We supply rescue and field-medical equipment through dealers, and our customers lose people while carrying casualties over open ground under threat.
We want a four-wheeled unmanned ground vehicle that fetches one lying casualty by remote control.

1. Carry one adult lying down, up to 1,850 mm tall and 500 mm across the shoulders. Payload with kit: 200 kg.
2. Bearers load from one side and lift the casualty no higher than 1,050 mm above the ground.
3. Keep off rain, dust, branches and thrown stones. The air inside must stay fit to breathe. The operator must see and speak with the casualty, who must be able to free the cover from inside.
4. Reach 50 km/h. Fully laden, climb 30° and stand across a 25° slope. Ground clearance: at least 170 mm.
5. Run for 5 hours and cover 100 km without supply.
6. Weigh no more than 420 kg ready to run, without payload.
7. Fit a trailer space 2,700 mm long, 1,600 mm wide and 2,100 mm high, wheels straight and aerials fitted.
8. Work with our control stations over LTE or Wi-Fi, with a forward picture by day and night.
9. If the link or the supply fails, stop unaided and hold, fully laden, on a 30° slope. A person beside the vehicle must also be able to stop it.
10. Use a 12 V supply, to suit our dealers' equipment. Electrical equipment to IP55, working from -20 to +45 °C.
11. Daily checks and refilling or recharging must not need the casualty's compartment removed. Wearing parts of the running gear must come from the all-terrain-vehicle trade.
12. We expect to sell 150 a year.

# The design

**Slope, load and a lying person**

At 420 kg plus 200 kg the vehicle weighs 620 kg. My estimate for the finished design is worse, 468 kg empty, so I size for 668 kg. On 30° that pulls back with 668 × 9.81 × 0.5 = 3,280 N, or 1,040 N m at wheels of 317.5 mm radius. Drive and parking brake must both beat this. The casualty sets the length: the mattress is 1,900 mm long.

**Petrol, because of the five hours**

100 km in 5 hours is 20 km/h. With a rolling resistance of 0.1, 620 kg needs 3.4 kW, or 17 kWh. With losses, that is about 130 kg of battery at 150 Wh/kg, before any motor. A 500 cm³ engine with variator and gearbox weighs 70 kg, and its tank with 15 L of petrol 14 kg. Petrol wins, at the price of heat, noise and exhaust near a patient. With someone strapped in above, the engine room needs an automatic extinguisher. Its agent and charge have to be worked out, for a room that the fan airs and a patient who must go on breathing.

**The patient lies over the engine**

A lower patient would be easier to load. But then engine and silencer go behind the capsule: 2,115 + about 600 + 405 mm makes 3,120 mm, against a limit of 2,700. So the engine sits between the axles, under a deck at 865 mm, and the capsule stands on the deck.

The price is height. With the wheels' middles 635 mm from the centreline, the vehicle tips at 25° only if its centre of mass lies above 635 / tan 25° = 1,360 mm. The capsule's roof is at 1,346 mm.

**Torque through trade parts**

The gearbox output gives 340 N m continuously in the lowest ratio. The 3.7:1 final drives make that 1,258 N m at the wheels, against 1,040 for the slope and about 180 for rolling. That leaves little for losses, so a long climb leans on the peak of 420 N m, or 1,554 at the wheels. At 50 km/h the wheels turn at 418 rpm and the output at about 1,550 rpm, which the variator reaches in a high ratio. Rolling then takes 9 kW and the air about 3, of the engine's 24.

Propeller shafts, limited-slip final drives, half shafts, 25x7-12 tyres and the 4 × 115 mm wheel pattern are all-terrain-vehicle parts. There is no centre differential, so the driveline winds up in tight turns on hard ground.

**Long arms under a narrow frame**

A rigid axle would be simpler, but would pass each wheel's bump across to the patient. I use double wishbones all round. Pivots only 155 mm from the centreline leave room for 386 mm arms, which give 150 mm of wheel travel in 23° of swing.

The 45 N/mm springs reach the bump stop at about twice the laden load. Softer ones would ride better but bottom sooner.

The frame is 30 × 30 × 2 mm S355 tube, sawn and welded. About 120 kg of engine, tank, batteries and trays hangs on the lower rails, 140 mm inside the posts. That is 294 N × 140 mm = 41 N m a rail, or roughly 30 MPa at a rivet-nut hole, and 150 MPa at 5 g. The dampers push on the top rails 125 mm outside the posts, which bends the cross members harder. Their stress and the fatigue of their welds have to be worked out before release.

**Turning the wheels at a standstill**

The wheel's middle lies 105 mm outside its steering axis. With 1,640 N on each front tyre and friction of 0.7, both wheels need about 280 N m, or 260 N m at the drop arm. The worm gear motor gives 260 N m rated and 380 at peak. Its slip clutch lets go at 400 N m, which spares the worm when a wheel hits a rock. Skid steering would drop this mechanism, but needs each side driven separately, and one engine with one gearbox doesn't give that.

**A brake that needs current to stay off**

An actuator that pushes the brake on is useless with a flat battery. Here a spring pushes, and an actuator holds it back through an electric magnet. Stop button, lost link or blown fuse drops the magnet.

The spring gives 13.5 N/mm × 89 mm = 1,200 N, and 1,000 N after the 15 mm that bring the pads on. Seals and return springs take a little, which leaves about 47 bar and 335 N m a wheel, 1,340 N m in all. It assumes pad friction of 0.4; the 30° slope needs 0.31. The propeller shafts tie the axles together, so the brakes of the lightly loaded uphill wheels count in full.

**Hull and capsule from flat sheet**

Moulded shells would need a mould for every section, too much for 150 a year. Both bodies are mostly 2 mm 5052-H32 aluminium, laser-cut, folded and welded. Long capsule folds have a 5 mm inner radius. Flat facets with straight creases are what the brake can make, so the taper comes from creases that converge.

Inside hangs 6 mm polypropylene sheet. It is there to take blows and stones; I claim nothing against bullets or fragments.

**Getting the patient in, and keeping the air clean**

Two lids on the left open from a sill at 909 mm. The opening is 1,468 mm long, shorter than a person, so the feet go in first under the fixed front. The shut lids' gas struts cross the left side of the space, beside the shins and the head. A foam sleeve 15 mm thick round each strut shields both. It hangs on the strut's tube and reaches down over the rod to just above the mattress.

A filtered blower of 40 m³/h draws air in at the right front, far from the tailpipe, and a non-return flap lets it out at the tail. An intercom unit adds an infrared camera and a carbon monoxide sensor. Wing nuts inside free the latches' catches. A hurt person needs one pull handle for both lids instead. How it frees both catches against the latches' pull has to be worked out.

**Eyes, supply and leads**

A twin hoop of 35 mm tube carries the cameras, router and aerials. From about 1,690 mm the day camera looks over the capsule, which hides the ground nearer than about 5 m ahead. For the night camera, which hangs lower, it is about 8 m. Neither looks backwards. So that nobody is run over, nose and tail each have a low infrared camera. The nose panel leans 9° toward the ground and the view is 70° high, so the ground shows from 788 / tan 44°, or about 0.8 m, ahead of the nose. Behind the tail, which leans 6°, it shows from about 0.9 m. The hoop is a mast, not a roll bar. Bars that carry the overturned vehicle have to be worked out, and add weight.

Steady loads add up to about 31 A; the generator gives 600 W, or 50 A at 12 V. Two 18 Ah batteries start the engine. The controller and drivers sit in a sealed box with eight keyed plugs. The mast's lead climbs inside a hoop leg, and each front brake hose has a loop for full lock.

**Building and servicing it**

The frame is welded and coated first. Then come engine and final drives, complete corners, steering, controls, brake, cooling, exhaust, tank and electrics. The hull is lowered over them, then the fitted-out capsule, hoop, mudguards and wheels.

Fuel and coolant are filled under the deck-edge hatches; batteries and fuses are behind the left door. Taking the engine out means lifting off capsule and hull, which I accept for a rare job.

**The brief, point by point**

1. Payload 200 kg: carried by drive, brake and springs as worked above; not yet shown for the frame's cross members. Casualty's room: 1,900 mm of mattress and about 597 mm between the liners at the shoulders; to be tested with a dressed person because of the struts.
2. Lifting height: met, about 923 mm to the mattress.
3. Shelter, air and contact: provided; keeping out rain, dust and thrown stones to be tested. Inside release: missed for a hurt person until the pull handle is in. Air quality and a strapped person's reach to the handle: to be tested.
4. 50 km/h: met by calculation. 30°: met by calculation at peak torque; a long climb to be tested, with lower-geared final drives if the belt overheats. 25° across: met standing still. Clearance: 195 mm under the lower ball joints at full droop, which meets 170 if the laden tyres squash by less than 25 mm; to be measured.
5. 5 hours and 100 km: to be tested. At 668 kg all the way the drive needs 18 kWh, or about 25 at the engine with losses and generator; at 0.45 kg/kWh that takes all 15 L. Driving out empty saves about 2 L.
6. 420 kg: missed, at an estimated 468 kg before extinguisher, pull handle and roll bars. Frame, hull and wheels must shed at least 48 kg, or can you accept more? Above 468 kg, drive, brake and fuel must be worked out again.
7. Trailer space: met, 2,421 × 1,450 × 1,827 mm over the aerials.
8. LTE, Wi-Fi and forward pictures: provided, with the blind ground named above; the link to your control stations to be tested.
9. Stop and hold: met by calculation with our own brake discs; wet pads to be tested. A stop button is on the tail; people beside the vehicle can't reach that one, so each side has its own, ahead of the rear wheel.
10. 12 V: met. IP55 and temperature: to be tested. The side bays drain and aren't sealed; the box and the powered units in them are, and boots cover all the batteries' posts, which wet mud could otherwise bridge.
11. Daily access: met for fuel, coolant, brake fluid and batteries; engine oil to be tested. Trade parts: missed in part, since the brake discs and the suspension's pivot sleeves are our own. Hubs and pivots must take trade ones, and braking torque be worked out again.
12. 150 a year: met, with no press tools or moulds of our own.

The model that follows doesn't have the extinguisher, the pull handle, the roll bars or the trade discs and pivot sleeves yet. We can't release it before these are in, the cross members' stress and fatigue are worked out, the braking torque is worked out again, and the weight is down to 420 kg or you have accepted more.

design.py (build123d, millimetres) builds the pieces and their assembly, and ends with product, the parts list, where each made piece names the folder of its shop programs. Its other words: bodies: what moves as one, the first standing still; joins: how the copies of a body hold; joints: a tree, each at 0 in the pose drawn; stops: copies that meet at the end of a range; loops: pins that close a linkage; couples: gears, screws, belts and cables; rolls: how it runs on the floor; springs: their two ends; cables: drawn only; order: each copy with the way it comes from, and how far; show: about six seconds of the product at work; along: threaded on before the wire is fixed; carries: the load of its use; yearly: how many are made in a year; spec: the ratings, loads, sizes and flows of such a product; drives: what moves each axis; tools: tool points with their payload. Part 1 of 6:

FILE: design.py
"""Casualty-evacuation ground robot: a remotely driven petrol 4x4. The nose points to -x, the left side is -y."""
import math

from build123d import *


# ---------------------------------------------------------------- wheels and axles
FRONT_X, REAR_X = -800, 840  # axles
MID_X = (FRONT_X + REAR_X) / 2  # the rear suspension is the front one, turned half round about this line
TYRE_D, TYRE_W, LUGS = 635, 180, 16
AXLE_Z = TYRE_D / 2
WHEEL_Y = 635  # middle of the tyre
RIM_SEAT_D, RIM_LIP_D, RIM_HALF, RIM_T, RIM_HOLE = 305, 346, 75, 3, 200  # 12 inch bead seat
RIM_BOLT_R, RIM_BOLTS, BEAD_SCREW_R, BEAD_SCREWS = 118, 6, 164, 12
BEAD_HOLE, BEAD_FIRST, STUD_KNURL, STUD_HOLE, BRAKE_TAP = 5, 15, 10.28, 10.2, 16  # the knurl is 10.5 over its ridges, and is drawn as it sits in the hub
DISC_D, DISC_T, DISC_HOLE = 274, 6, 66  # the flat face of a wheel
STUD_R, STUDS = 57.5, 4  # 4 x 115 quad-bike wheel pattern
GUARD_R, GUARD_W, GUARD_T, GUARD_ARC, GUARD_ROD = 348, 160, 1.5, (2, 132), 10  # mudguard: angles from the rear, over the top
GUARD_TABS, GUARD_BOLT_Y, STAY_T = (62, 122), (-45, 45), 5
GUARD_LIP, GUARD_FLARE = (5, 22), 35  # the flats before and after the bend at the front end, and its angle
STEER_TURN, STEER_LOCK = -29, 34

# ---------------------------------------------------------------- hull: corners of the right half, outer face
SKIN = 2
DECK_Z, RAIL_Z, BAND_Z, SILL_Z = 865, 900, 757, 388
RAIL_FOOT_Y, RAIL_IN_Y, RAIL_OUT_Y, RAIL_EDGE_Y, SIDE_Y, WALL_Y = 457, 472, 556, 600, 545, 283
NOSE_TOP, NOSE_EDGE, NOSE_LIP, NOSE_LOW = (-1108, 315, DECK_Z), (-1150, 328, 820), (-1144, 329, 781), (-1122, 291, 640)
CORNER_TOP, CORNER_EDGE, CORNER_LIP, CORNER_LOW = (-991, 542, DECK_Z), (-1026, 546, 831), (-1033, 524, 790), (-1032, 479, 703)
STEP_IN, STEP_OUT, STEP_EDGE = (-933, 510, RAIL_Z), (-897, RAIL_OUT_Y, RAIL_Z), (-946, RAIL_EDGE_Y, DECK_Z)
RAIL_END, RAIL_END_EDGE = (1015, RAIL_OUT_Y, RAIL_Z), (1025, RAIL_EDGE_Y, DECK_Z)
TAIL_TOP, TAIL_EDGE, TAIL_LIP, TAIL_LOW = (1100, 545, DECK_Z), (1148, 533, 822), (1139, 497, 745), (1128, WALL_Y, 640)
TAIL_SCOOP = (1050, WALL_Y, 640)
ARCHES = [(-954, 795), (-741, 800), (-657, 790), (-545, BAND_Z), (650, BAND_Z), (816, 778), (1025, 772)]  # x, z of the band's lower edge
POD_FRONT = [(-466, BAND_Z), (-466, 738), (-364, 627), (-283, SILL_Z)]  # x, z of the side panel's edges
POD_REAR = [(639, BAND_Z), (639, 721), (547, 622), (475, SILL_Z)]
SILL_X, SILL_EDGE, POD_TOE = (-242, 457), (531, 365), ((-251, 293), (446, 293))
DOOR = [(-296, 714), (-296, 626), (-232, 398), (407, 398), (472, 626), (472, 714)]
DOOR_GAP, DOOR_HINGE_X, DOOR_LOCK = 2, (-153, 338), (98, 431)
HATCH_X, HATCH_LIP_Z, HATCH_LOCK_X, PIANO_L, PIANO_D = (-452, 492), 833, MID_X, 930, 6
HATCH_GRIP, CATCH_T = 17, 3  # depth of the cam under the hatch
LOCK_RIVET_X, LOCK_RIVET_HOLE = (-52, 52), 4.1
GRILLE, GRILLE_BACK, GRILLE_DEPTH = ((220, 755), (231, 660)), ((196, 750), (205, 680)), 30  # y, z of the upper and lower corners
SLOTS, SLOT_PITCH, SLOT_FIRST, SLOT_SIZE, SLOT_LEAN = 6, 27, 52, (52, 9), 8
BOW_TOP, BOW_LOW, BOW_T, BOW_SCREW_Y = (-1080, WALL_Y, 628), (-895, 130, 290), 3, (-240, 0, 240)  # lower nose plate
BRACE_SCREW, BOW_BRACE_W, CHEEK_SCREWS = (165, 163), 24, [(-965, 601), (-920, 512)]  # y and the way down the plate; x, z on the cheeks
BELLY_Z, BELLY_Y, BELLY_T = 287, 330, 3
FRONT_WALL = [(-1066, 632), (-880, 632), (-850, 775), (-750, 775), (-700, 640), (-585, 560), (-555, 293)]  # x, z of the arch wall's lower edge
REAR_WALL = [(1110, 642.3), (920, 642.3), (890, 775), (790, 775), (740, 640), (625, 560), (595, 293)]
FIREWALL_T, FIREWALL_Z, FIREWALL_LIP = 1, 392, 20  # pipes and leads pass under its lower edge
FIREWALL_SCREWS = {"front": [(-340, 430), (-402, 605), (-550, 605), (-550, 830)], "rear": [(525, 430), (580, 605), (680, 700), (680, 830)]}

# ---------------------------------------------------------------- capsule
SECTIONS = [(-1030, 275, 1061, 1197, 1236), (95, 320, 1125, 1261, 1337), (930, 297, 1129, 1266, 1346)]  # x, half width, heights of chine, shoulder and roof
CAP_NOSE_X, CAP_MID_X, CAP_REAR_X = (s[0] for s in SECTIONS)
BASE_Y, BASE_Z, FOOT_W, SILL_W, CREASE_R = 235, 888, 26, 20, 5
UNDERCUT, SHOULDER, CROWN, SCREEN = 1.05, 0.53, 1.8, 0.75  # slopes of the facets
FOOT, HEEL, BASE, SILL, BILGE, CHINE, NECK, EAVE, RIDGE = range(9)  # the long creases, from the deck up
FRONT_SEAM = dict.fromkeys(range(9), -708)  # x of a seam at each crease
MID_SEAM = dict.fromkeys(range(9), CAP_MID_X)
REAR_SEAM = {FOOT: 760, HEEL: 760, BASE: 760, SILL: 760, BILGE: 772, CHINE: 847, NECK: 838, EAVE: 826, RIDGE: 826}
CAP_END = {FOOT: 921, HEEL: 921, BASE: 921, SILL: 924, BILGE: CAP_REAR_X, CHINE: CAP_REAR_X, NECK: 905, EAVE: 862, RIDGE: 862}
CAP_TAIL_TOP, CAP_TAIL_LOW, CAP_TAIL_BASE = (1085, 205, 1112), (1085, 205, 950), (1040, 166, BASE_Z)
LID_GAP, LID_SEAL_T, STRIP_W, STRIP_T, LINER_T, LID_OPEN = 1.5, 4, 22, 4, 6, 100
LID_HINGE_X = {"front": (-640, -10), "rear": (160, 708)}
HANDLE_X, ROOF_HANDLE_X, HANDLE_W, HANDLE_H, HANDLE_D = {"front": -430, "rear": 300}, -442, 122, 36, 12
LATCH_X, LATCH_GUARD_T = {"front": -234, "rear": 415}, 3
LAMP_Z, HANDLE_UP, ROOF_HANDLE_Y = 927, 25, 70
INLET_AT, OUTLET_Z = (-550, 46), 992  # the patient's air: in at x and so far up the right undercut, out at the tail
AIR_SLOTS, AIR_PITCH, AIR_SLOT, AIR_WINDOW, AIR_CASE, AIR_SCREW_X = 12, 10, (36, 6), (122, 40), (170, 62), (-74, 74)
TAIL_SEAL_W = 10
DOOR_OPEN, HATCH_OPEN, LATCH_OPEN = 163.2, 191, 119.5

# ---------------------------------------------------------------- hoop and sensors
HOOP_D, HOOP_WALL, HOOP_BEND, HOOP_Z, BRACE_D = 35, 2, 75, 1628, 25
HOOP_FOOT_Y, HOOP_LEAN, HOOP_TOP_Y = 522, 0.07, 482  # the legs lean outward, then turn in to the top bar
FRONT_HOOP = [(x, HOOP_FOOT_Y + HOOP_LEAN * (z - RAIL_Z), z) for x, z in ((643, 884), (897, 1458))] + [(967, HOOP_TOP_Y, HOOP_Z)]  # corners of the right half
REAR_HOOP = [(x, HOOP_FOOT_Y + HOOP_LEAN * (z - RAIL_Z), z) for x, z in ((983, 890), (960, 1075), (1094, 1452))] + [(1158, HOOP_TOP_Y, HOOP_Z)]
BRACE_Z, TIE_Y, MAST_PLATE_Y, MAST_T = (1424, 1420), 300, 260, 3
FOOT_X, FOOT_T, DOUBLER_T, FOOT_BOLT_X, FOOT_BOLT_Y = (612, 1008), 3, 4, (705, 815, 925), 512
FOOT_SLOT_AT, FOOT_SLOT = (939, 918), (28, 8)
DOME_X, HOOD_X, HOOD_W, HOOD_H, HOOD_T, STUB_LEAN = 1040, (960, 1155), 90, 72, 3, 40
HOOD_SCREWS, CAMERA_PLAY = [(995, 30), (995, 16), (1068, 30), (1134, 30)], 1.5  # x and height on the left flank; play at the right one
ROUTER_AT, ROUTER_SIZE, ROUTER_EARS = (1066, -140), (70, 100, 32), (-64, 64)  # between the mast's plates
AERIALS, AERIAL_STUD = {"Whip aerial": (985, 180), "Wire aerial": (1060, 130)}, 8

# ---------------------------------------------------------------- frame
TUBE, TUBE_WALL, TUBE_R = 30, 2, 3
FRAME_Z, FRAME_Y, TOP_RAIL_Y, CROSS_HALF = 290, 110, 235, 275  # underside and middle of the lower rails
CROSS_Z = DECK_Z - SKIN - TUBE  # underside of the cross members
POST_SPREAD, BAY_HALF, NOSE_CROSS_X, TOP_RAIL_END = 70, 390, -1043, 1060
POST_X = [FRONT_X - POST_SPREAD, FRONT_X + POST_SPREAD, MID_X - BAY_HALF, MID_X + BAY_HALF, REAR_X - POST_SPREAD, REAR_X + POST_SPREAD]
BELT_X, BELT_Y, NOSE_BOLT_Y, BEARER_X = POST_X[1:4], 208, (-215, -72, 72, 215), (MID_X - 130, MID_X + 130)
DIAGONAL_X, DIAGONAL_LEAN = -670, 32
OUTRIGGER_X, OUTRIGGER_HALF, MOUNT_Y = (MID_X - 250, MID_X + 250), 400, 225
MOUNT_D, MOUNT_H, REBOUND_H, MOUNT_WASHER, MOUNT_SPIGOT, MOUNT_SLEEVE = 56, 20, 10, 3, 26, 16
TRAY_X, TRAY_Y, TRAY_T, TRAY_LIP = (-243, 438), (255, 480), 2, 20
TRAY_Z = FRAME_Z + 2 * TUBE + TRAY_T  # top of the trays
BELLY_SCREW_X, RADIATOR_BOLT_X = (MID_X - 620, MID_X - 200, MID_X + 200, MID_X + 620), (-1001, -961)
CAP_FOOT_Y, CAP_BOLT_HOLE = BASE_Y + FOOT_W / 2 + 1, 8.5  # wide holes, drilled after welding, under flange bolts
CAPSULE_BOLTS = [(x, s * CAP_FOOT_Y) for x in POST_X for s in (-1, 1)] + [(NOSE_CROSS_X, y) for y in NOSE_BOLT_Y]
DECK_NUTS = [(x, s * CAP_FOOT_Y) for x in (-985, MID_X) for s in (-1, 1)]
BELT_BOLTS = [(x, s * BELT_Y) for x in BELT_X for s in (-1, 1)]
CAPSULE_PLUG, DRAIN_AT, DRAIN_D, MAST_CABLE_HOLE, MAST_CABLE_D, SOCKET_HOLE = (1000, -140), (970, 150), 20, (500, 825), 14, 24.4
BOTTLE_X, BOTTLE_ARM_L, BOTTLE_BOLTS = -215, 200, (150, 180)  # the arm that carries the coolant's bottle under the left hatch

# ---------------------------------------------------------------- suspension and steering
KINGPIN_Y, PIVOT_Y, PIVOT_Z, BALL_Z = 530, 155, 310, 100  # the ball joints lie BALL_Z over and under the axle
ARM_RISE = PIVOT_Z - (AXLE_Z - BALL_Z)
ARM_L, ARM_SLOPE = math.hypot(KINGPIN_Y - PIVOT_Y, ARM_RISE), math.degrees(math.atan2(ARM_RISE, KINGPIN_Y - PIVOT_Y))
BUMP, DROOP = 13, 10  # swing of the wishbones: 150 of wheel travel
DRIVE_Z = AXLE_Z + ARM_RISE  # the half shafts lie parallel to the wishbones
LEG_D, LEG_WALL, LEG_SPREAD = 25, 2.5, (58, 10)
PIVOT_D, PIVOT_WALL, PIVOT_BORE, PIVOT_L, SLEEVE_D, SLEEVE_L, BRACKET_T = 30, 4, 23, 146, 20, 150, 5
PIVOT_BOLT, PIVOT_HOLE, DAMPER_HOLE, FORK_PLAY, SLEEVE_CHAMFER, WASHER_T = (12, 200), 12.2, 10.2, 0.4, 0.8, 2.5  # the bolts draw the forks shut over their play
CUP_D, CUP_BORE, CUP_H, BALL_D, STUD_SEAT, STUD_TIP, BALL_STUD_HOLE = 48, 34, 26, 24, 26, 54, 12.1
CUP_FIT, BEARING_FIT, HUB_FIT = 0.06, 0.04, 0.03  # interference of the ball joint, and of the wheel bearing outside and inside
CLIP_GROOVE, CLIP_T = 32.3, 1.5  # DIN 471 for 34 mm
UPRIGHT_T, WEB_V, WEB_HALF, HORN, STAY_BOLT_X = 10, 42, 76, (140, -20), (92, 114)  # v is measured outward from the kingpin
HEEL_HALF, STRONG_BEND = 44, 1.5  # half width of the upright's lower flange; inner bend radius of S355, in thicknesses
BEARING, BEARING_V, HOUSING_D, HOUSING_PILOT, HUB_FILLET, INNER_RING_R = (35, 62, 31), 27, 78, 72, 2.5, 23  # double-row wheel bearing DAC 3562
HOUSING_HOLE = HOUSING_PILOT + 0.3
BRAKE_D, BRAKE_T, BRAKE_V, BRAKE_PILOT, BRAKE_SCREW_R, CALLIPER_BOLT = 230, 4, 70, 50, 33, (62, 30)
HUB_FACE_V, HUB_NUT_V, HUB_D, HUB_FLANGE_T = WHEEL_Y - KINGPIN_Y + RIM_T, 90, 136, 8
SPLIT_PIN_V, SPLIT_PIN_TURN, STUB_END_V, PISTON_X, PAD_GAP = 114, 30, 119, BRAKE_D / 2 - 17, 0.15
SPLINE, STEER_SPLINE, CV_R = (21, 23.4, 18), (27, 30, 24), 34  # serrations: root, tip, teeth
PLUNGE, PROP_SLIDE = 10, 40  # of the inner constant-velocity joints each way, and of the propeller shafts
STUB_RING_Y, STUB_RING_T = 54, 1.6
CLEVIS_GAP, CLEVIS_H, DAMPER_SEAT = 50, 30, 308
SPRING_WIRE, SPRING_D, SPRING_TURNS, SPRING_SAG = 11, 73, 14, 42  # 45 N/mm: fully laden it meets the bump stop at 2 g, and it stays seated at full droop
COLUMN_X, DROP_ARM, INNER_BALL_Z, STEER_PLATE_Z, STEER_PLATE_T, PEG = -760, (130, 22), 537, 602, 8, (32, 73)
DROP_ARM_T, DROP_HUB_T, DROP_HUB_R, DROP_STEP_X = STEER_PLATE_T, 20, 28, 80  # thin at the ball studs, thick round the serration
GEAR_BOLTS, GEAR_EAR_T, WORM = [(-64, -54), (-64, 54), (64, -54)], 12, (54, 44)  # y, z of the worm and its motor
DROP_ARM_Z, TOE_TOP, PLATE_T, PEG_D = INNER_BALL_Z + STUD_SEAT, INNER_BALL_Z - STUD_SEAT, 6, 25
DROP_HUB_Z, GEAR_Z = DROP_ARM_Z + DROP_ARM_T - DROP_HUB_T, STEER_PLATE_Z + STEER_PLATE_T
DRIVE_PLATE_T, DRIVE_BOLTS = 10, [(x, y) for x in (-40, 40) for y in (-35, 35)]

# ---------------------------------------------------------------- engine, controls and electrics
CRANK, GEAR_INPUT, CYLINDER_LEAN, BELT_Y_MID = (-70, 520), (190, 540), 40, -135  # x, z
PULLEY_R, GEAR_RATIO, FINAL_RATIO = (37.5, 105), 4.2, 3.7
SHAFT_END, PINION_END, SHAFT_GRIP = 295, 185, 32
EXHAUST_Z, PORT, INLET, HEADER_D, HEADER_Y, HEADER_BEND, FLANGE_T, FLANGE_PITCH = 696, (-218, 88), (660, 80), 32, 200, 64, 6, 62
HEADER_WALL, EXHAUST_GASKET_T, BELLOWS_X, BELLOWS_SOCKET, WRAP_X = 1.5, 1, (450, 560), 10, (-150, 445)
SILENCER_X, SILENCER_D, SILENCER_BOLTS, SHIELD_X = (610, 1015), 130, [(x, y) for x in (720, 850) for y in (-78, 78)], (690, 960)
HEADER_STAY_X, HEADER_STAY_T, HEADER_STAY_BOLTS, GEARBOX_Y = 285, 3, [(262, 525), (262, 575)], 80
TAILPIPE_Z, TAILPIPE_KNEE_X, TAILPIPE_DROP, TAILPIPE_TIP = 726, 1095, 45, 70  # it points at the ground behind the vehicle
ACTUATOR_L, ACTUATOR_EYE = 155, 20
SELECTOR_PIN, SELECTOR_SHAFT, SELECTOR_L, CONTROL_Y, CONTROL_T, CONTROL_BOLTS = (20, 690), (200, 620), 70, 100, 6, [(-55, 632), (5, 632)]
SERVO_AT, SERVO_HOLES, THROTTLE_AT = (-15, 755), [(x, y) for x in (-34.85, 14.65) for y in (-5, 5)], (-120, 740)
BAY_Y = sum(TRAY_Y) / 2
TANK_X, TANK_Y, TANK_SIZE, TANK_STRAP_Y, STRAP_W, STRAP_T = 282, 384, (244, 184, 390), (-50, 50), 25, 2
FILLER, FILLER_TOP, HOSE_HOLE = (225, 496), 860, 14  # the cap stands under the right hatch
BRAKE_PIN, BRAKE_PIN_HOLE, BRAKE_STROKE, BRAKE_HALF, LUG_H = (-226, TRAY_Z + 84), 8.2, 30, 56, 26
SPRING_PLATE_X, BRAKE_PLATE_X, MAGNET, ARMATURE = -96, 16, (80, 38), (8, 86, 6)  # the magnet across and long; the armature's thickness, and its pilot
BRAKE_WIRE, BRAKE_SPRING_D, BRAKE_TURNS, BRAKE_SPRING_L, BRAKE_SPRING_FREE = 8, 104, 3.5, 62, 151  # 13.5 N/mm, 1200 N when wound up
MASTER_BORE = 15.87  # 15 of its stroke fill pads and hoses; the spring alone then gives 47 bar and 335 N m a wheel, and with the actuator 79 bar and 560
FOAM_T, FOAM_SHUT, PAD_L, PAD_W = 3, 2, 130, 19  # thickness of pads and gasket, free and squeezed
BATTERY_X, BATTERY_SIZE = -101, (77, 181, 167)
BOX_X, BOX_SIZE, BOX_T, BOX_RING, BOX_BOLTS = 180, (280, 170, 100), 3, (310, 200, 5), [(9, -55), (9, 55)]
LID_SCREWS, LID_SPACER_D, STANDOFF_D = [(x, y) for x in (-146, 0, 146) for y in (-92, 92)], 9, 4.2
BOX_SOCKETS = {name: 33 * (k - 3.5) for k, name in enumerate(("mast", "capsule", "control", "sensors", "selector", "brake", "steering", "supply"))}
SOCKET_Z, PLUG_OUTLET, THROUGH_BACK = 68, (26, 0, 29), 6
BOARD_AT, BOARD_SIZE, BOARD_HOLES, STANDOFF_H = (-66, -36), (120, 80, 1.6), [(x, y) for x in (-55, 55) for y in (-35, 35)], 10
BOARD_SOCKETS = {"control": (3.7, 29), "sensors": (41.8, -6.25), "servo": (48.2, 20), "link": (-46, 24), "bus": (36, -31)}
MODULES, MODULE_EARS = {"Network switch": (-66, 44), "Steering driver": (74, -40), "Actuator driver": (74, 42)}, (-50, 50)
FUSE_BOX_X, FUSE_BOX_EARS = 390, (-69, 69)
FLOOR_X, FLOOR_HALF, FLOOR_T, MATTRESS = (-1015, 905), 228, 8, (1900, 370, 50)
STRUT_X, STRUT_FOOT, STRUT_HEAD, LUG_T = {"front": -682, "rear": 738}, (-210, 895), (-58, -38), 8  # the head is measured from the ridge

# ================================================================ helpers
X, Y, Z = Vector(1, 0, 0), Vector(0, 1, 0), Vector(0, 0, 1)
LOW, HIGH = (Align.CENTER, Align.CENTER, Align.MIN), (Align.CENTER, Align.CENTER, Align.MAX)
CLEAR = {3: 3.4, 4: 4.5, 5: 5.5, 6: 6.6, 8: 9, 10: 11, 12: 13}  # clearance holes


def seat(point, way, across=None):
    """A place whose z axis points along way."""
    return Plane(Vector(point), x_dir=across, z_dir=way).location


def polar(r, angle):
    return r * math.cos(math.radians(angle)), r * math.sin(math.radians(angle))


def left(points):
    return [(x, -y, z) for x, y, z in map(tuple, points)]


def both(points):
    """A facet across the middle, from its corners on the right."""
    return [*points, *left(points)[::-1]]


def sides(corners):
    return list(zip(corners, [*corners[1:], corners[0]]))


def normal_of(corners):
    return sum((Vector(a).cross(Vector(b)) for a, b in sides(corners)), Vector()).normalized()


def plane_of(facet, out):
    corners, n = [Vector(p) for p in facet], normal_of(facet)
    return Plane(sum(corners, Vector()) / len(corners), z_dir=n if n.dot(Vector(out)) > 0 else -n)


def on(plane, point, along):
    """Where the line through a point meets a plane."""
    return Vector(point) + along * ((plane.origin - Vector(point)).dot(plane.z_dir) / along.dot(plane.z_dir))


def runs_along(a, b, corners):
    """1 or -1 if a side of the facet lies on a-b, the same way or against it."""
    for p, q in sides(corners):
        (c, d), (e, f) = sorted(((a, b), (p, q)), key=lambda s: -(s[1] - s[0]).length)
        way = (d - c).normalized()
        lo, hi = sorted((v - c).dot(way) for v in (e, f))
        if all((v - c).cross(way).length < 1 for v in (e, f)) and min(hi, (d - c).length) - max(lo, 0) > 3:
            return 1 if (b - a).dot(q - p) > 0 else -1
    return 0


def folded(facets, out, t=SKIN, others=(), lift=0, r=None, gap=0):
    """Sheet of thickness t behind flat facets; out is the side that the first one faces, lift moves them all outward.
    Each facet is bent, at radius r, from the first earlier one that it adjoins. Where other facets meet,
    the inner edges touch and leave a groove for the corner weld."""
    r = r or t
    facets, others = [[Vector(p) for p in f] for f in facets], [[Vector(p) for p in f] for f in others]
    facets[0] = facets[0][::1 if normal_of(facets[0]).dot(Vector(out)) > 0 else -1]
    bends = {}
    for k in range(1, len(facets)):
        j, way = next((j, w) for j in range(k) for a, b in sides(facets[j]) if (w := runs_along(a, b, facets[k])))
        facets[k], bends[j, k] = facets[k][::-way], []
    solids, every = [], facets + others
    for k, corners in enumerate(facets):
        n = normal_of(corners)
        own, lines = plane_of(corners, n).offset(lift), []
        for a, b in sides(corners):
            j, sense = next(((j, w) for j, f in enumerate(every) if j != k and (w := runs_along(a, b, f))), (None, 0))
            a, b, turn = on(own, a, n), on(own, b, n), 0
            bend = bends.get((k, j), bends.get((j, k)))
            if sense:
                m = normal_of(every[j]) * -sense
                turn = math.atan2(n.cross(m).dot((b - a).normalized()), n.dot(m))
                if abs(turn) > 0.1:
                    a, b = (on(plane_of(every[j], m).offset(lift), p, (b - a).cross(n)) for p in (a, b))
            back = ((r if bend is not None else 0) + t * (turn > 0)) * math.tan(abs(turn) / 2)
            if sense and bend is None:
                back += 0.2 if j < len(facets) else gap  # two flanges of one piece leave a slit
            way = (b - a).normalized()
            lines.append((a - way.cross(n) * back, b - way.cross(n) * back, way, bend, turn))
        ends = []
        for (_, b, u, *_), (c, _, v, *_) in sides(lines):
            straight = u.cross(v).length < 0.02
            ends.append((b, c) if straight else (b + u * ((c - b).cross(v).dot(n) / u.cross(v).dot(n)),) * 2)
        for i, (_, _, way, bend, turn) in enumerate(lines):
            if bend is not None:
                bend.append((ends[i - 1][1], ends[i][0], way, n, turn))
        outline = [p for b, c in ends for p in ((b, c) if (b - c).length > 1e-3 else (b,))]
        solids.append(Solid.extrude(Face(Wire.make_polygon(outline)), n * -t))
    for (a, b, way, n, turn), (c, d, *_) in bends.values():
        a, b = a + way * max((d - a).dot(way), 0), b + way * min((c - b).dot(way), 0)
        edge = Face(Wire.make_polygon([a, b, b - n * t, a - n * t]))
        solids.append(Solid.revolve(edge, abs(math.degrees(turn)), Axis(a - n * (r + t), way) if turn > 0 else Axis(a + n * r, -way)))
    return solids[0].fuse(*solids[1:], tol=1e-4).clean() if len(solids) > 1 else solids[0]


def turned(profile):
    """A solid of revolution about z from (radius, z) corners."""
    return Solid.revolve(Face(Wire.make_polygon([(r, 0, z) for r, z in profile])), 360, Axis.Z)


def bar(a, b, d):
    a, b = Vector(a), Vector(b)
    return Solid.make_cylinder(d / 2, (b - a).length, Plane(a, z_dir=b - a))


def block(lo, hi, r=0):
    box = Solid.make_box(*(Vector(hi) - Vector(lo)), Plane(Vector(lo)))
    return box.fillet(r, box.edges()) if r else box


def holes(d, points, way, depth=12):
    """Cutters for holes that reach depth to each side of their points."""
    way = Vector(way).normalized() * depth
    return [bar(Vector(p) - way, Vector(p) + way, d) for p in points]


def bent_tube(corners, radius, d, wall=0):
    """Tube, or rod without a wall, along straights that are joined by bends."""
    corners = [Vector(p) for p in corners]
    edges, start = [], corners[0]
    for a, b, c in zip(corners, corners[1:], corners[2:]):
        u, v = (b - a).normalized(), (c - b).normalized()
        back = radius * math.tan(math.radians(u.get_angle(v)) / 2)
        edges += [Edge.make_line(start, b - u * back), Edge.make_tangent_arc(b - u * back, u, b + v * back)]
        start = b + v * back
    mouth = Plane(corners[0], z_dir=corners[1] - corners[0])
    section = Face(Wire.make_circle(d / 2, mouth), [Wire.make_circle(d / 2 - wall, mouth)] if wall else [])
    return Solid.sweep(section, Wire([*edges, Edge.make_line(start, corners[-1])]))


def hexagon(af, z0, z1):
    return Solid.extrude(Face(Wire.make_polygon([(*polar(af / math.sqrt(3), 60 * k), z0) for k in range(6)])), Z * (z1 - z0))


# ================================================================ standard parts
HEX = {3: (5.5, 2, 2.4, 4), 4: (7, 2.8, 3.2, 5), 5: (8, 3.5, 4.7, 6.2), 6: (10, 4, 5.2, 7), 8: (13, 5.3, 6.8, 9.2), 10: (16, 6.4, 8.4, 11.4), 12: (18, 7.5, 10.8, 14.4)}  # flats, head, nut, lock nut
PITCH = {3: 0.5, 4: 0.7, 5: 0.8, 6: 1, 8: 1.25, 10: 1.5, 12: 1.75}
CLINCH = {5: (6.4, 8.7, 2), 6: (8.7, 11, 4)}  # shank, body, height
RIVET_NUT = {6: (9, 10.5, 14), 8: (11, 12.5, 16), 10: (13, 14.5, 20)}  # body, sunk head, length


def make_bolt(d, length):
    af, head = HEX[d][:2]
    with BuildPart() as p:
        add(hexagon(af, 0, head))
        Cylinder(d / 2, length, align=HIGH)
    return p.part


def make_flange_bolt():
    with BuildPart() as p:
        add(turned([(0, -16), (3, -16), (3, 0), (7.1, 0), (7.1, 1.1), (5, 2), (0, 2)]))
        add(hexagon(10, 1, 6.6))
    return p.part


def make_button_screw(d, length):
    rim = {3: 5.7, 4: 7.6, 5: 9.5, 6: 10.5, 8: 14}[d] / 2
    with BuildPart() as p:
        add(turned([(0, -length), (d / 2, -length), (d / 2, 0), (rim, 0), (rim, 0.1 * d), (0.8 * rim, 0.35 * d), (0.42 * rim, 0.55 * d), (0, 0.55 * d)]))
        add(hexagon(0.6 * d, 0.2 * d, d), mode=Mode.SUBTRACT)
    return p.part


def make_tapping_screw(length):
    with BuildPart() as p:
        add(turned([(0, -length), (0.5, -length), (2.4, 3.8 - length), (2.4, 0), (4.55, 0), (4.55, 2.3), (3.05, 4), (0, 4)]))
        add(hexagon(3, 2, 5), mode=Mode.SUBTRACT)
    return p.part


def make_lock_nut(d):
    af, _, nut, high = HEX[d]
    with BuildPart() as p:
        add(hexagon(af, 0, nut))
        Cylinder(0.45 * af, high, align=LOW)
        Hole(d / 2)
    return p.part


def make_thin_nut(d):
    with BuildPart() as p:
        add(hexagon(HEX[d][0], 0, d / 2))
        Hole(d / 2)
    return p.part


def make_clinch_nut(d):
    shank, body, high = CLINCH[d]
    with BuildPart() as p:
        add(turned([(d / 2, -0.9), (shank / 2, -0.9), (shank / 2, 0), (body / 2, 0), (body / 2, high), (d / 2, high)]))
    return p.part


def make_rivet_nut(d):
    body, head, length = RIVET_NUT[d]
    with BuildPart() as p:
        add(turned([(d / 2, 0), (head / 2, 0), (body / 2, (body - head) / 2), (body / 2, -length), (d / 2, -length)]))
    return p.part


def spacer(bore, d, high):
    with BuildPart() as p:
        Cylinder(d / 2, high, align=LOW)
        Hole(bore / 2)
    return p.part


def make_washer():
    return spacer(CLEAR[12], 24, WASHER_T)


def make_wing_nut():
    with BuildPart() as p:
        add(turned([(0, 0), (6, 0), (5, 8), (0, 8)]))
        with BuildSketch(Plane.YZ):
            Polygon((4, 3), (15, 11), (15, 14), (10, 16), (4, 8), align=None)
            mirror(about=Plane.YZ)
        extrude(amount=1.2, both=True)
        Hole(3)
    return p.part


def make_panel_socket():
    """Keyed circular socket on an M24 thread; the panel's face is z = 0."""
    with BuildPart() as p:
        add(turned([(0, -14), (12, -14), (12, 0), (15.5, 0), (15.5, 3), (10, 3), (10, 15.2), (9.2, 16), (0, 16)]))
    return p.part


def make_feed_through():
    """A socket for a plug on each side of the panel."""
    end = -16 - THROUGH_BACK
    with BuildPart() as p:
        add(turned([(0, end), (9.2, end), (10, end + 0.8), (10, -9), (12, -9), (12, 0), (15.5, 0), (15.5, 3), (10, 3), (10, 15.2), (9.2, 16), (0, 16)]))
    return p.part


def make_angled_plug():
    """With its coupling ring; the leads leave along x, each through its own seal."""
    reach, _, high = PLUG_OUTLET
    with BuildPart() as p:
        add([turned([(10, 4), (14, 4), (14, 19), (11, 19), (11, 38), (9, 40), (0, 40), (0, 16), (10, 16)]), bar((0, 0, high), (reach, 0, high), 19)])
    return p.part


def make_socket_nut():
    with BuildPart() as p:
        add(hexagon(28, 0, 5))
        Hole(12)
    return p.part


GREASE_NIPPLE_D = 6  # thread, major diameter
GREASE_NIPPLE_DEEP = 5.5  # length of the thread
GREASE_NIPPLE_AF = 7  # hexagon, across flats
GREASE_NIPPLE_BODY = 3  # height of the hexagon
GREASE_NIPPLE_ANGLE = 0  # the head's lean from the thread's axis
GREASE_NIPPLE_Z = 3  # height at which the head's axis leaves the thread's
GREASE_NIPPLE_OUT = 0  # along the head's axis to its foot
GREASE_NIPPLE_HEAD = 6.5  # diameter of the head's bead, which the coupler grips


def make_grease_nipple_nipple():
    lean = math.radians(GREASE_NIPPLE_ANGLE)
    along = (math.sin(lean), 0, math.cos(lean))
    with BuildPart() as nipple:
        Cylinder(GREASE_NIPPLE_D / 2, GREASE_NIPPLE_DEEP, align=(Align.CENTER, Align.CENTER, Align.MAX))
        chamfer(nipple.edges().group_by(Axis.Z)[0], 0.6)
        with BuildSketch():
            RegularPolygon(GREASE_NIPPLE_AF / 2, 6, major_radius=False, rotation=30)  # a flat faces +x
        extrude(amount=GREASE_NIPPLE_BODY)
        with BuildSketch(Plane(origin=(0, 0, GREASE_NIPPLE_Z), x_dir=(along[2], 0, -along[0]), z_dir=(0, -1, 0))):  # half the head
            f = GREASE_NIPPLE_OUT
            Polygon((0, 0), (3, 0), (3, f), (2.45, f + 1.4), (2.45, f + 2.8), (GREASE_NIPPLE_HEAD / 2, f + 3.8), (GREASE_NIPPLE_HEAD / 2, f + 4.9), (1.6, f + 7.5), (0, f + 7.5), align=None)
        revolve(axis=Axis((0, 0, GREASE_NIPPLE_Z), along))
        with Locations(Plane(origin=(0, 0, GREASE_NIPPLE_Z), x_dir=(along[2], 0, -along[0]), z_dir=along).offset(GREASE_NIPPLE_OUT + 7.5)):
            Cylinder(1, 1, mode=Mode.SUBTRACT)
            with Locations((0, 0, -0.9)):
                Sphere(0.9)  # the ball that closes it
        with Locations((0, 0, -GREASE_NIPPLE_DEEP)):
            Cylinder(1.25, GREASE_NIPPLE_DEEP + GREASE_NIPPLE_Z, align=(Align.CENTER, Align.CENTER, Align.MIN), mode=Mode.SUBTRACT)
    return nipple.part


# ================================================================ hull: aluminium sheet, folded and welded into one shell
def band(x, z):
    """A point of the sloping band under the rail's edge."""
    return x, SIDE_Y + (RAIL_EDGE_Y - SIDE_Y) * (z - BAND_Z) / (DECK_Z - BAND_Z), z


def rail_strips(x0, x1):
    """Top, inner wall and chamfer of a side rail."""
    strip = lambda a, b: [(x0, *a), (x1, *a), (x1, *b), (x0, *b)]
    return [strip((RAIL_IN_Y, RAIL_Z), (RAIL_OUT_Y, RAIL_Z)), strip((RAIL_FOOT_Y, DECK_Z), (RAIL_IN_Y, RAIL_Z)), strip((RAIL_OUT_Y, RAIL_Z), (RAIL_EDGE_Y, DECK_Z))]


HALF_TURN = Pos(2 * MID_X, 0, 0) * Rot(0, 0, 180)


def half_turn(points):
    return [(2 * MID_X - x, -y, z) for x, y, z in map(tuple, points)]


STEP_FOOT, STEP_TOP = (CORNER_TOP[0], RAIL_FOOT_Y, DECK_Z), (STEP_IN[0], RAIL_IN_Y, RAIL_Z)
END_FOOT, END_TOP = (TAIL_TOP[0], RAIL_FOOT_Y, DECK_Z), (RAIL_END[0], RAIL_IN_Y, RAIL_Z)
CUT_FRONT, CUT_REAR = ([(x, RAIL_FOOT_Y, DECK_Z), (x, RAIL_IN_Y, RAIL_Z), (x, RAIL_OUT_Y, RAIL_Z), (x, RAIL_EDGE_Y, DECK_Z)] for x in HATCH_X)
BOW_PLATE = both([BOW_TOP, BOW_LOW])
BOW = plane_of(BOW_PLATE, -X)
BOW_DOWN = (Vector(BOW_LOW[0], 0, BOW_LOW[2]) - Vector(BOW_TOP[0], 0, BOW_TOP[2])).normalized()
LIP_TOP, LIP_LOW = (tuple(Vector(BOW_TOP[0], WALL_Y - 25, BOW_TOP[2]) - BOW.z_dir * BOW_T + BOW_DOWN * s) for s in (-4, 32))  # the lip behind the lower nose plate
BOW_SCREWS = [Vector(BOW_TOP[0], y, BOW_TOP[2]) + BOW_DOWN * 16 for y in BOW_SCREW_Y]
TAIL_LIP_TOP = half_turn(left([LIP_TOP]))[0]
HULL = {
    "deck": [both([NOSE_TOP, CORNER_TOP, STEP_FOOT, END_FOOT])],
    "nose": [both([NOSE_EDGE, NOSE_LIP, NOSE_LOW]), both([NOSE_TOP, NOSE_EDGE]), both([NOSE_LOW, LIP_TOP]), both([LIP_TOP, LIP_LOW])],
    "tail": [both([TAIL_EDGE, TAIL_LIP, TAIL_LOW]), both([TAIL_TOP, TAIL_EDGE])],
    "corner": [[NOSE_EDGE, CORNER_EDGE, CORNER_LIP, NOSE_LIP], [NOSE_TOP, CORNER_TOP, CORNER_EDGE, NOSE_EDGE], [NOSE_LIP, CORNER_LIP, CORNER_LOW, NOSE_LOW]],
    "front rail": [[STEP_TOP, STEP_IN, STEP_OUT, CUT_FRONT[2], CUT_FRONT[1]], [STEP_FOOT, STEP_TOP, CUT_FRONT[1], CUT_FRONT[0]], [STEP_OUT, STEP_EDGE, CUT_FRONT[3], CUT_FRONT[2]]],
    "step": [[CORNER_TOP, STEP_EDGE, STEP_OUT, STEP_IN], [CORNER_TOP, STEP_IN, STEP_TOP, STEP_FOOT], [CORNER_TOP, CORNER_EDGE, STEP_EDGE]],
    "rear rail": [[END_TOP, RAIL_END, CUT_REAR[2], CUT_REAR[1]], [END_FOOT, END_TOP, CUT_REAR[1], CUT_REAR[0]], [RAIL_END, RAIL_END_EDGE, CUT_REAR[3], CUT_REAR[2]]],
    "ramp": [[END_TOP, RAIL_END, TAIL_TOP, END_FOOT], [RAIL_END, RAIL_END_EDGE, TAIL_TOP]],
    "band": [[STEP_EDGE, CUT_FRONT[3], *(band(x, HATCH_LIP_Z) for x in HATCH_X), CUT_REAR[3], RAIL_END_EDGE, *(band(*p) for p in ARCHES[::-1])],
             [CORNER_EDGE, STEP_EDGE, band(*ARCHES[0]), CORNER_LIP]],
    "tail corner": [[RAIL_END_EDGE, TAIL_EDGE, TAIL_LIP, band(*ARCHES[-1])], [RAIL_END_EDGE, TAIL_TOP, TAIL_EDGE], [TAIL_LIP, band(*ARCHES[-1]), TAIL_SCOOP, TAIL_LOW]],
    "side": [[(x, SIDE_Y, z) for x, z in POD_FRONT + POD_REAR[::-1]], [(POD_FRONT[-1][0], SIDE_Y, SILL_Z), (POD_REAR[-1][0], SIDE_Y, SILL_Z), *((x, *SILL_EDGE) for x in SILL_X[::-1])]],
}
HULL["tail"] += [both([TAIL_LOW, TAIL_LIP_TOP]), half_turn(HULL["nose"][3])]
ROOT_GAP = {"step": 0.15, "corner": 0.02}  # of the small corner panels, which are fitted last
NOSE, TAIL = plane_of(HULL["nose"][0], -X), plane_of(HULL["tail"][0], X)
CHAMFER = plane_of(rail_strips(*HATCH_X)[2], Z)
HATCH_LOCK = Vector(HATCH_LOCK_X, (RAIL_OUT_Y + RAIL_EDGE_Y) / 2, (RAIL_Z + DECK_Z) / 2)
LOCK_HOLE, LOCK_FLAT = 22.4, 20.2  # standard cut-out of a quarter-turn lock
STOP_AT = on(TAIL, (0, -170, 770), X)
STOP_BUTTONS = [seat(STOP_AT, TAIL.z_dir), *(seat((530, s * SIDE_Y, 700), Y * s) for s in (-1, 1))]  # on the tail, and on each side ahead of the rear wheel
LOW_CAMERAS = [seat(on(NOSE, (0, 0, 788), X), NOSE.z_dir), seat(on(TAIL, (0, -230, 770), X), TAIL.z_dir)]  # over the grille, and beside the tail's stop button
BOW_LOW_SCREWS = [Vector(BOW_LOW[0], y, BOW_LOW[2]) - BOW_DOWN * 26 for y in (-55, 55)]
BOW_HEEL = Vector(BOW_LOW) + (Vector(BOW_TOP) - Vector(BOW_LOW)) * 0.14
BOW_CHEEK = [BOW_TOP, tuple(BOW_HEEL), (BOW_LOW[0], BOW_HEEL.Y, BOW_HEEL.Z), (BOW_LOW[0], WALL_Y, BOW_TOP[2])]
CHEEK = plane_of(BOW_CHEEK, Y)


def cheek_seat(k, side):
    at, out = on(CHEEK, (CHEEK_SCREWS[k][0], 0, CHEEK_SCREWS[k][1]), Y), CHEEK.z_dir
    return seat((at.X, side * at.Y, at.Z), (0, side * out.Y, out.Z))


BRACE_MIDDLE = Vector(BOW_TOP[0], 0, BOW_TOP[2]) + BOW_DOWN * BRACE_SCREW[1]
BOW_BRACE_SEATS = [at for s in (-1, 1) for at in (seat(BRACE_MIDDLE + Y * s * BRACE_SCREW[0], BOW.z_dir), cheek_seat(1, s))]


def seat_holes(d, seats, depth=8):
    return [bar((0, 0, -depth), (0, 0, depth), d).moved(at) for at in seats]


def hull_panel(name, out):
    """A panel of the hull, trimmed for the welds to all its neighbours."""
    around = [f for n, facets in HULL.items() if n != name for f in facets]
    return folded(HULL[name], out, others=around + [left(f) for f in around], gap=ROOT_GAP.get(name, 0))


def lock_hole(point, way, cam):
    return (bar((0, 0, -8), (0, 0, 8), LOCK_HOLE) & block((-20, -LOCK_FLAT / 2, -9), (20, LOCK_FLAT / 2, 9))).moved(seat(point, way, cam))


def flat_side(outline, y, t):
    """A flat plate from (x, z) corners, from y inward."""
    return Solid.extrude(Face(Wire.make_polygon([(x, y, z) for x, z in outline])), Y * -t)


def door_outline(margin):
    return Face(Wire.make_polygon([(x, SIDE_Y, z) for x, z in DOOR]).offset_2d(margin, kind=Kind.INTERSECTION))


def make_deck():
    with BuildPart() as p:
        add(hull_panel("deck", Z))
        add(holes(CAP_BOLT_HOLE, [(x, y, DECK_Z) for x, y in CAPSULE_BOLTS], Z), mode=Mode.SUBTRACT)
        add(holes(CLINCH[6][0], [(x, y, DECK_Z) for x, y in DECK_NUTS], Z), mode=Mode.SUBTRACT)
        add(holes(CLEAR[8], [(x, y, DECK_Z) for x, y in BELT_BOLTS], Z), mode=Mode.SUBTRACT)
        add(holes(SOCKET_HOLE, [(*CAPSULE_PLUG, DECK_Z)], Z) + holes(DRAIN_D, [(*DRAIN_AT, DECK_Z)], Z), mode=Mode.SUBTRACT)
    return p.part


def grille_corners(corners, depth):
    return both([tuple(on(NOSE, (0, y, z), X) - NOSE.z_dir * depth) for y, z in corners])


def make_nose_panel():
    with BuildPart() as p:
        add(hull_panel("nose", -X))
        add(Solid.extrude(Face(Wire.make_polygon(grille_corners(GRILLE, -1))), NOSE.z_dir * -5), mode=Mode.SUBTRACT)
        add(holes(CLINCH[6][0], BOW_SCREWS, BOW.z_dir, 7), mode=Mode.SUBTRACT)
        add(seat_holes(22.3, LOW_CAMERAS[:1], 4), mode=Mode.SUBTRACT)
    return p.part


def make_grille():
    """A pan behind the nose's window, with slots that lean inward."""
    rim, back = grille_corners(GRILLE, SKIN), grille_corners(GRILLE_BACK, GRILLE_DEPTH)
    middle = Plane(plane_of(back, -X).origin, x_dir=-Y, z_dir=NOSE.z_dir)
    with BuildPart() as p:
        add(folded([back, *([a, b, d, c] for (a, b), (c, d) in zip(sides(back), sides(rim)))], -X))
        with BuildSketch(middle):
            for side in (-1, 1):
                with Locations(*[(side * (SLOT_FIRST + k * SLOT_PITCH), 0) for k in range(SLOTS)]):
                    SlotOverall(*SLOT_SIZE, rotation=90 + side * SLOT_LEAN)
        extrude(amount=-SKIN, mode=Mode.SUBTRACT)
    return p.part


def make_tail_panel():
    with BuildPart() as p:
        add(hull_panel("tail", X))
        add([h.moved(HALF_TURN) for h in holes(CLINCH[6][0], BOW_SCREWS, BOW.z_dir, 7)], mode=Mode.SUBTRACT)
        add(seat_holes(22.3, [STOP_BUTTONS[0], LOW_CAMERAS[1]], 4), mode=Mode.SUBTRACT)
        with BuildSketch(Plane(on(TAIL, (0, 0, TAILPIPE_Z - 24), X), x_dir=Y, z_dir=TAIL.z_dir)):
            SlotOverall(100, 56, rotation=90)
        extrude(amount=-SKIN, mode=Mode.SUBTRACT)
    return p.part


def make_nose_corner_right():
    with BuildPart() as p:
        add(hull_panel("corner", -X))
    return p.part


def make_rail_step_right():
    with BuildPart() as p:
        add(hull_panel("step", Z))
    return p.part


def make_front_rail_right():
    with BuildPart() as p:
        add(hull_panel("front rail", Z))
    return p.part


def leg_hole(corners, z0, z1):
    """The slot by which a level plate goes up over the end of a slanted leg."""
    end, way = Vector(corners[0]), (Vector(corners[1]) - Vector(corners[0])).normalized()
    along = Vector(way.X, way.Y, 0).normalized()
    a, b = Vector(end.X, end.Y, z1), on(Plane.XY.offset(z1), end, way) + along * (HOOP_D / 2 * (1 / way.Z - 1))
    with BuildSketch(Plane((a + b) / 2, x_dir=along, z_dir=Z)) as s:
        SlotCenterToCenter((b - a).length, HOOP_D + 0.3)
    return Solid.extrude(s.sketch.face(), Z * (z0 - z1 - 0.1))


def foot_holes(z0, z1):
    return [leg_hole(FRONT_HOOP, z0, z1), leg_hole(REAR_HOOP, z0, z1), *holes(CLEAR[8], [(x, FOOT_BOLT_Y, z0) for x in FOOT_BOLT_X], Z, 6)]


def rail_holes(z):
    """Bolt holes, and windows that let the legs' ends and their cables into the rail."""
    windows = [block((c[0][0] - 20, HOOP_FOOT_Y - 21, z - 6), (c[0][0] + w, HOOP_FOOT_Y + 22, z + 6)) for c, w in ((FRONT_HOOP, 30), (REAR_HOOP, 20))]
    return [w.fillet(6, w.edges().filter_by(Axis.Z)) for w in windows] + holes(CLEAR[8], [(x, FOOT_BOLT_Y, z) for x in FOOT_BOLT_X], Z, 6)


def make_rear_rail_right():
    with BuildPart() as p:
        add(hull_panel("rear rail", Z))
        add(rail_holes(RAIL_Z), mode=Mode.SUBTRACT)
    return p.part


def make_rail_doubler():
    """Spreads the hoop's bolts under the rail"""
    with BuildPart() as p:
        add(block((FOOT_BOLT_X[0] - 25, RAIL_IN_Y + 8, RAIL_Z - SKIN - DOUBLER_T), (FOOT_BOLT_X[-1] + 25, 2 * FOOT_BOLT_Y - RAIL_IN_Y - 8, RAIL_Z - SKIN)))
        add(holes(CLEAR[8], [(x, FOOT_BOLT_Y, RAIL_Z) for x in FOOT_BOLT_X], Z), mode=Mode.SUBTRACT)
    return p.part


def make_rail_ramp_right():
    with BuildPart() as p:
        add(hull_panel("ramp", Z))
    return p.part


def make_side_band_right():
    with BuildPart() as p:
        add(hull_panel("band", Y))
        add(holes(10, [CORNER_EDGE], normal_of(HULL["band"][1]), 6) + holes(10, [STEP_EDGE, RAIL_END_EDGE], plane_of(HULL["band"][0], Y).z_dir, 6), mode=Mode.SUBTRACT)  # reliefs, closed by the weld
    return p.part


def make_tail_corner_right():
    with BuildPart() as p:
        add(hull_panel("tail corner", Y))
    return p.part


def make_side_panel_right():
    with BuildPart() as p:
        add(hull_panel("side", Y))
        extrude(door_outline(DOOR_GAP), amount=SKIN, dir=-Y, mode=Mode.SUBTRACT)
        add(seat_holes(22.3, STOP_BUTTONS[2:], 4), mode=Mode.SUBTRACT)
    return p.part


def make_door():
    with BuildPart() as p:
        add(flat_side(DOOR, SIDE_Y, SKIN))
        add(lock_hole((DOOR_LOCK[0], SIDE_Y, DOOR_LOCK[1]), Y, -Z), mode=Mode.SUBTRACT)
    return p.part


def make_door_frame():
    """The door shuts on this ring, and the lock's cam hooks behind it"""
    with BuildPart() as p:
        extrude(door_outline(8).moved(Pos(0, -SKIN, 0)), amount=SKIN, dir=-Y)
        extrude(door_outline(-10).moved(Pos(0, -SKIN, 0)), amount=SKIN, dir=-Y, mode=Mode.SUBTRACT)
    return p.part


def pod_wall(edge, toe, out):
    """The wall between a wheel arch and the side bay; its lower edge follows the belly."""
    line, outer = [(edge[0][0], DECK_Z - SKIN), *edge[1:-1]], SIDE_Y - SKIN
    slope = lambda y, z: (line[-1][0] + (toe[0] - line[-1][0]) * (z - line[-1][1]) / (toe[1] - line[-1][1]), y, z)
    last = [slope(*p) for p in ((WALL_Y, line[-1][1]), (outer, line[-1][1]), (outer, SILL_Z + 2), (SILL_EDGE[0] - 4, SILL_EDGE[1] + 5), (BELLY_Y, toe[1]), (WALL_Y, toe[1]))]
    return folded([[(a[0], WALL_Y, a[1]), (a[0], outer, a[1]), (b[0], outer, b[1]), (b[0], WALL_Y, b[1])] for a, b in zip(line, line[1:])] + [last], out)


def make_front_pod_wall_right():
    with BuildPart() as p:
        add(pod_wall(POD_FRONT, POD_TOE[0], -X))
    return p.part


def make_rear_pod_wall_right():
    with BuildPart() as p:
        add(pod_wall(POD_REAR, POD_TOE[1], X))
        add(holes(SOCKET_HOLE, [(POD_REAR[0][0], *MAST_CABLE_HOLE)], X, 4), mode=Mode.SUBTRACT)
    return p.part


def grommet(hole, bore, t=SKIN):
    r = hole / 2
    with BuildPart() as p:
        add(turned([(bore / 2, -t - 2), (r + 0.6, -t - 2), (r + 0.6, -t), (r, -t), (r, 0), (r + 4, 0), (r + 3, 3), (bore / 2, 3)]))
    return p.part


def make_grommet():
    return grommet(SOCKET_HOLE, 8)


def make_hoop_grommet():
    return grommet(MAST_CABLE_D, 10)


def make_aerial_grommet():
    return grommet(STUB_CABLE_HOLE, 4, MAST_T)


def make_camera_grommet():
    return grommet(HOOD_CABLE_HOLE, 6, MAST_T)

def make_magnet_grommet():
    return grommet(MAGNET_LEAD_HOLE, 6, PLATE_T)


def make_drain_plug():
    """It is pulled to hose the capsule out"""
    return grommet(DRAIN_D, 0)


def arch_wall(lower, edge, toe, inward):
    top = DECK_Z - SKIN
    return flat_side([(min(lower[0][0], TAIL_TOP[0] - 5), top), *lower, *((x + inward, z) for x, z in (toe, *edge[-2:0:-1])), (edge[0][0] + inward, top)], WALL_Y, SKIN)


def make_front_arch_wall():
    with BuildPart() as p:
        add(arch_wall(FRONT_WALL, POD_FRONT, POD_TOE[0], 3))
    return p.part


def make_rear_arch_wall():
    with BuildPart() as p:
        add(arch_wall(REAR_WALL, POD_REAR, POD_TOE[1], -3))
    return p.part


def firewall_holes(*ends):
    return holes(CLEAR[6], [(x, WALL_Y, z) for end in ends for x, z in FIREWALL_SCREWS[end]], Y)


def make_front_arch_wall_right():
    """Drilled for the firewall"""
    with BuildPart() as p:
        add(make_front_arch_wall())
        add(firewall_holes("front"), mode=Mode.SUBTRACT)
    return p.part


def make_rear_arch_wall_right():
    with BuildPart() as p:
        add(make_rear_arch_wall())
        add(firewall_holes("rear"), mode=Mode.SUBTRACT)
    return p.part


def make_firewall():
    """Steel sheet between the engine room and the tank's bay, with a stiffening lip at top and bottom"""
    y, top, (front, rear) = WALL_Y - SKIN, DECK_Z - SKIN - FIREWALL_T - 0.5, FIREWALL_SCREWS.values()
    edge = [(front[2][0] - 20, top), (front[2][0] - 20, front[2][1] - 20), (front[0][0] - 20, FIREWALL_Z), (rear[0][0] + 20, FIREWALL_Z), (rear[2][0] + 20, rear[2][1] - 20), (rear[2][0] + 20, top)]
    lip = lambda x0, x1, z, reach: [(x0, y, z), (x1, y, z), (x1, y + reach, z), (x0, y + reach, z)]
    with BuildPart() as p:
        add(folded([[(x, y, z) for x, z in edge], lip(HATCH_X[0], POD_REAR[0][0] - 15, top, FIREWALL_LIP), lip(TRAY_X[0], POST_X[3] - TUBE, FIREWALL_Z, -FIREWALL_LIP)], Y, FIREWALL_T))
        add(firewall_holes("front", "rear"), mode=Mode.SUBTRACT)
    return p.part


def make_hatch():
    x0, x1 = HATCH_X[0] + DOOR_GAP, HATCH_X[1] - DOOR_GAP
    top, inner, chamfer_ = rail_strips(x0, x1)
    inner = [tuple(Vector(c) + (Vector(0, RAIL_IN_Y - RAIL_FOOT_Y, RAIL_Z - DECK_Z) * 0.1 if c[2] == DECK_Z else Vector())) for c in inner]
    lip = [band(x0, DECK_Z), band(x1, DECK_Z), band(x1, HATCH_LIP_Z + DOOR_GAP), band(x0, HATCH_LIP_Z + DOOR_GAP)]
    with BuildPart() as p:
        add(folded([top, chamfer_, lip, inner], Z, r=2 * SKIN))
        add([lock_hole(HATCH_LOCK, CHAMFER.z_dir, X), *holes(LOCK_RIVET_HOLE, [HATCH_LOCK + X * x for x in LOCK_RIVET_X], CHAMFER.z_dir, 4)], mode=Mode.SUBTRACT)
    return p.part


def make_lock_plate():
    """It is riveted behind the hatch round its lock"""
    with BuildPart() as p:
        add(plate(LOCK_RIVET_X[0] - 10, LOCK_RIVET_X[1] + 10, 17, SKIN, [(x, 0, LOCK_RIVET_HOLE) for x in LOCK_RIVET_X]))
        add(lock_hole((0, 0, 0), Z, X), mode=Mode.SUBTRACT)
    return p.part


def make_hatch_ledge():
    """The hatch lies on one of these at each end"""
    with BuildPart() as p:
        Box(40, RAIL_OUT_Y - RAIL_IN_Y - 24, SKIN, align=HIGH)
        fillet(p.edges().filter_by(Axis.Z), 4)
    return p.part


def make_hatch_catch():
    """A tongue that rises from the deck's edge; the hatch's cam turns under it"""
    middle, up = Vector(0, HATCH_LOCK.Y, HATCH_LOCK.Z) + CHAMFER.z_dir * (CATCH_T - HATCH_GRIP), Vector(0, RAIL_OUT_Y - RAIL_EDGE_Y, RAIL_Z - DECK_Z).normalized()
    line = [Vector(0, RAIL_FOOT_Y - 40, DECK_Z - SKIN), Vector(0, RAIL_FOOT_Y + 40, DECK_Z - SKIN), middle + up * 40, middle + up * 21]
    with BuildPart() as p:
        add(folded([[a - X * 20, a + X * 20, b + X * 20, b - X * 20] for a, b in zip(line, line[1:])], Z, CATCH_T))
    return p.part


def make_bow_plate():
    """The sloping plate under the nose, with its cheeks; a second one closes the tail."""
    with BuildPart() as p:
        add(folded([BOW_PLATE, BOW_CHEEK, left(BOW_CHEEK)], -X, BOW_T))
        add(holes(CLEAR[6], BOW_SCREWS, BOW.z_dir) + seat_holes(CLEAR[6], BOW_BRACE_SEATS + [cheek_seat(0, s) for s in (-1, 1)]), mode=Mode.SUBTRACT)
        add(holes(CLEAR[6], BOW_LOW_SCREWS, BOW.z_dir), mode=Mode.SUBTRACT)
        with BuildSketch(Plane(Vector(BOW_TOP[0], 0, BOW_TOP[2]), x_dir=Y, z_dir=-BOW.z_dir)):
            for row, count in enumerate((4, 3, 4, 3)):
                with Locations(*[(side * (208 - 9 * row - 21 * (row % 2) - 42 * k), -62 - 14 * row) for k in range(count) for side in (-1, 1)]):
                    SlotOverall(22, 11)
        extrude(amount=BOW_T, mode=Mode.SUBTRACT)
    return p.part


def make_bow_brace():
    """A strip inside the bow plate that holds its cheeks at their angle"""
    knee, fold = on(CHEEK, BRACE_MIDDLE, Y), (Vector(BOW_LOW) - Vector(BOW_TOP)).normalized()
    root = [knee + fold * (s * BOW_BRACE_W / 2 / fold.dot(BOW_DOWN)) for s in (-1, 1)]
    reach = cheek_seat(1, 1).position - knee
    arm = [*root, *(c + reach + reach.normalized() * 14 for c in root[::-1])]
    with BuildPart() as p:
        add(folded([both(root), arm, left(arm)], -X, BOW_T, lift=-BOW_T))
        add(seat_holes(CLEAR[6], BOW_BRACE_SEATS), mode=Mode.SUBTRACT)
    return p.part


def make_cheek_tab():
    """Welded inside an arch wall, it takes the screw at the top of the bow plate's cheek"""
    screw, down = (cheek_seat(0, 1) * Pos(0, 0, -BOW_T)).position - X * CHEEK_SCREWS[0][0], CHEEK.z_dir.cross(X)
    knee = on(Plane.XZ.offset(SKIN - WALL_Y), screw, down)
    line = [knee + Z * 45, knee, screw + down * 14]
    with BuildPart() as p:
        add(folded([[a - X * 16, a + X * 16, b + X * 16, b - X * 16] for a, b in zip(line, line[1:])], Y, BOW_T))
        add(holes(CLINCH[6][0], [screw], CHEEK.z_dir, 5), mode=Mode.SUBTRACT)
    return p.part


DRAIN_HOSES = [(FILLER[0] + 36, FILLER[1]), (BOTTLE_X + 120, -FILLER[1])]  # of the filler's spill tray and the coolant's cap
BELLY_WING = plane_of([(0, BELLY_Y, BELLY_Z), (100, BELLY_Y, BELLY_Z), (0, SILL_EDGE[0] - 2, SILL_EDGE[1] - 3)], -Z)
DRAIN_Z = on(BELLY_WING, (0, FILLER[1], 0), Z).Z
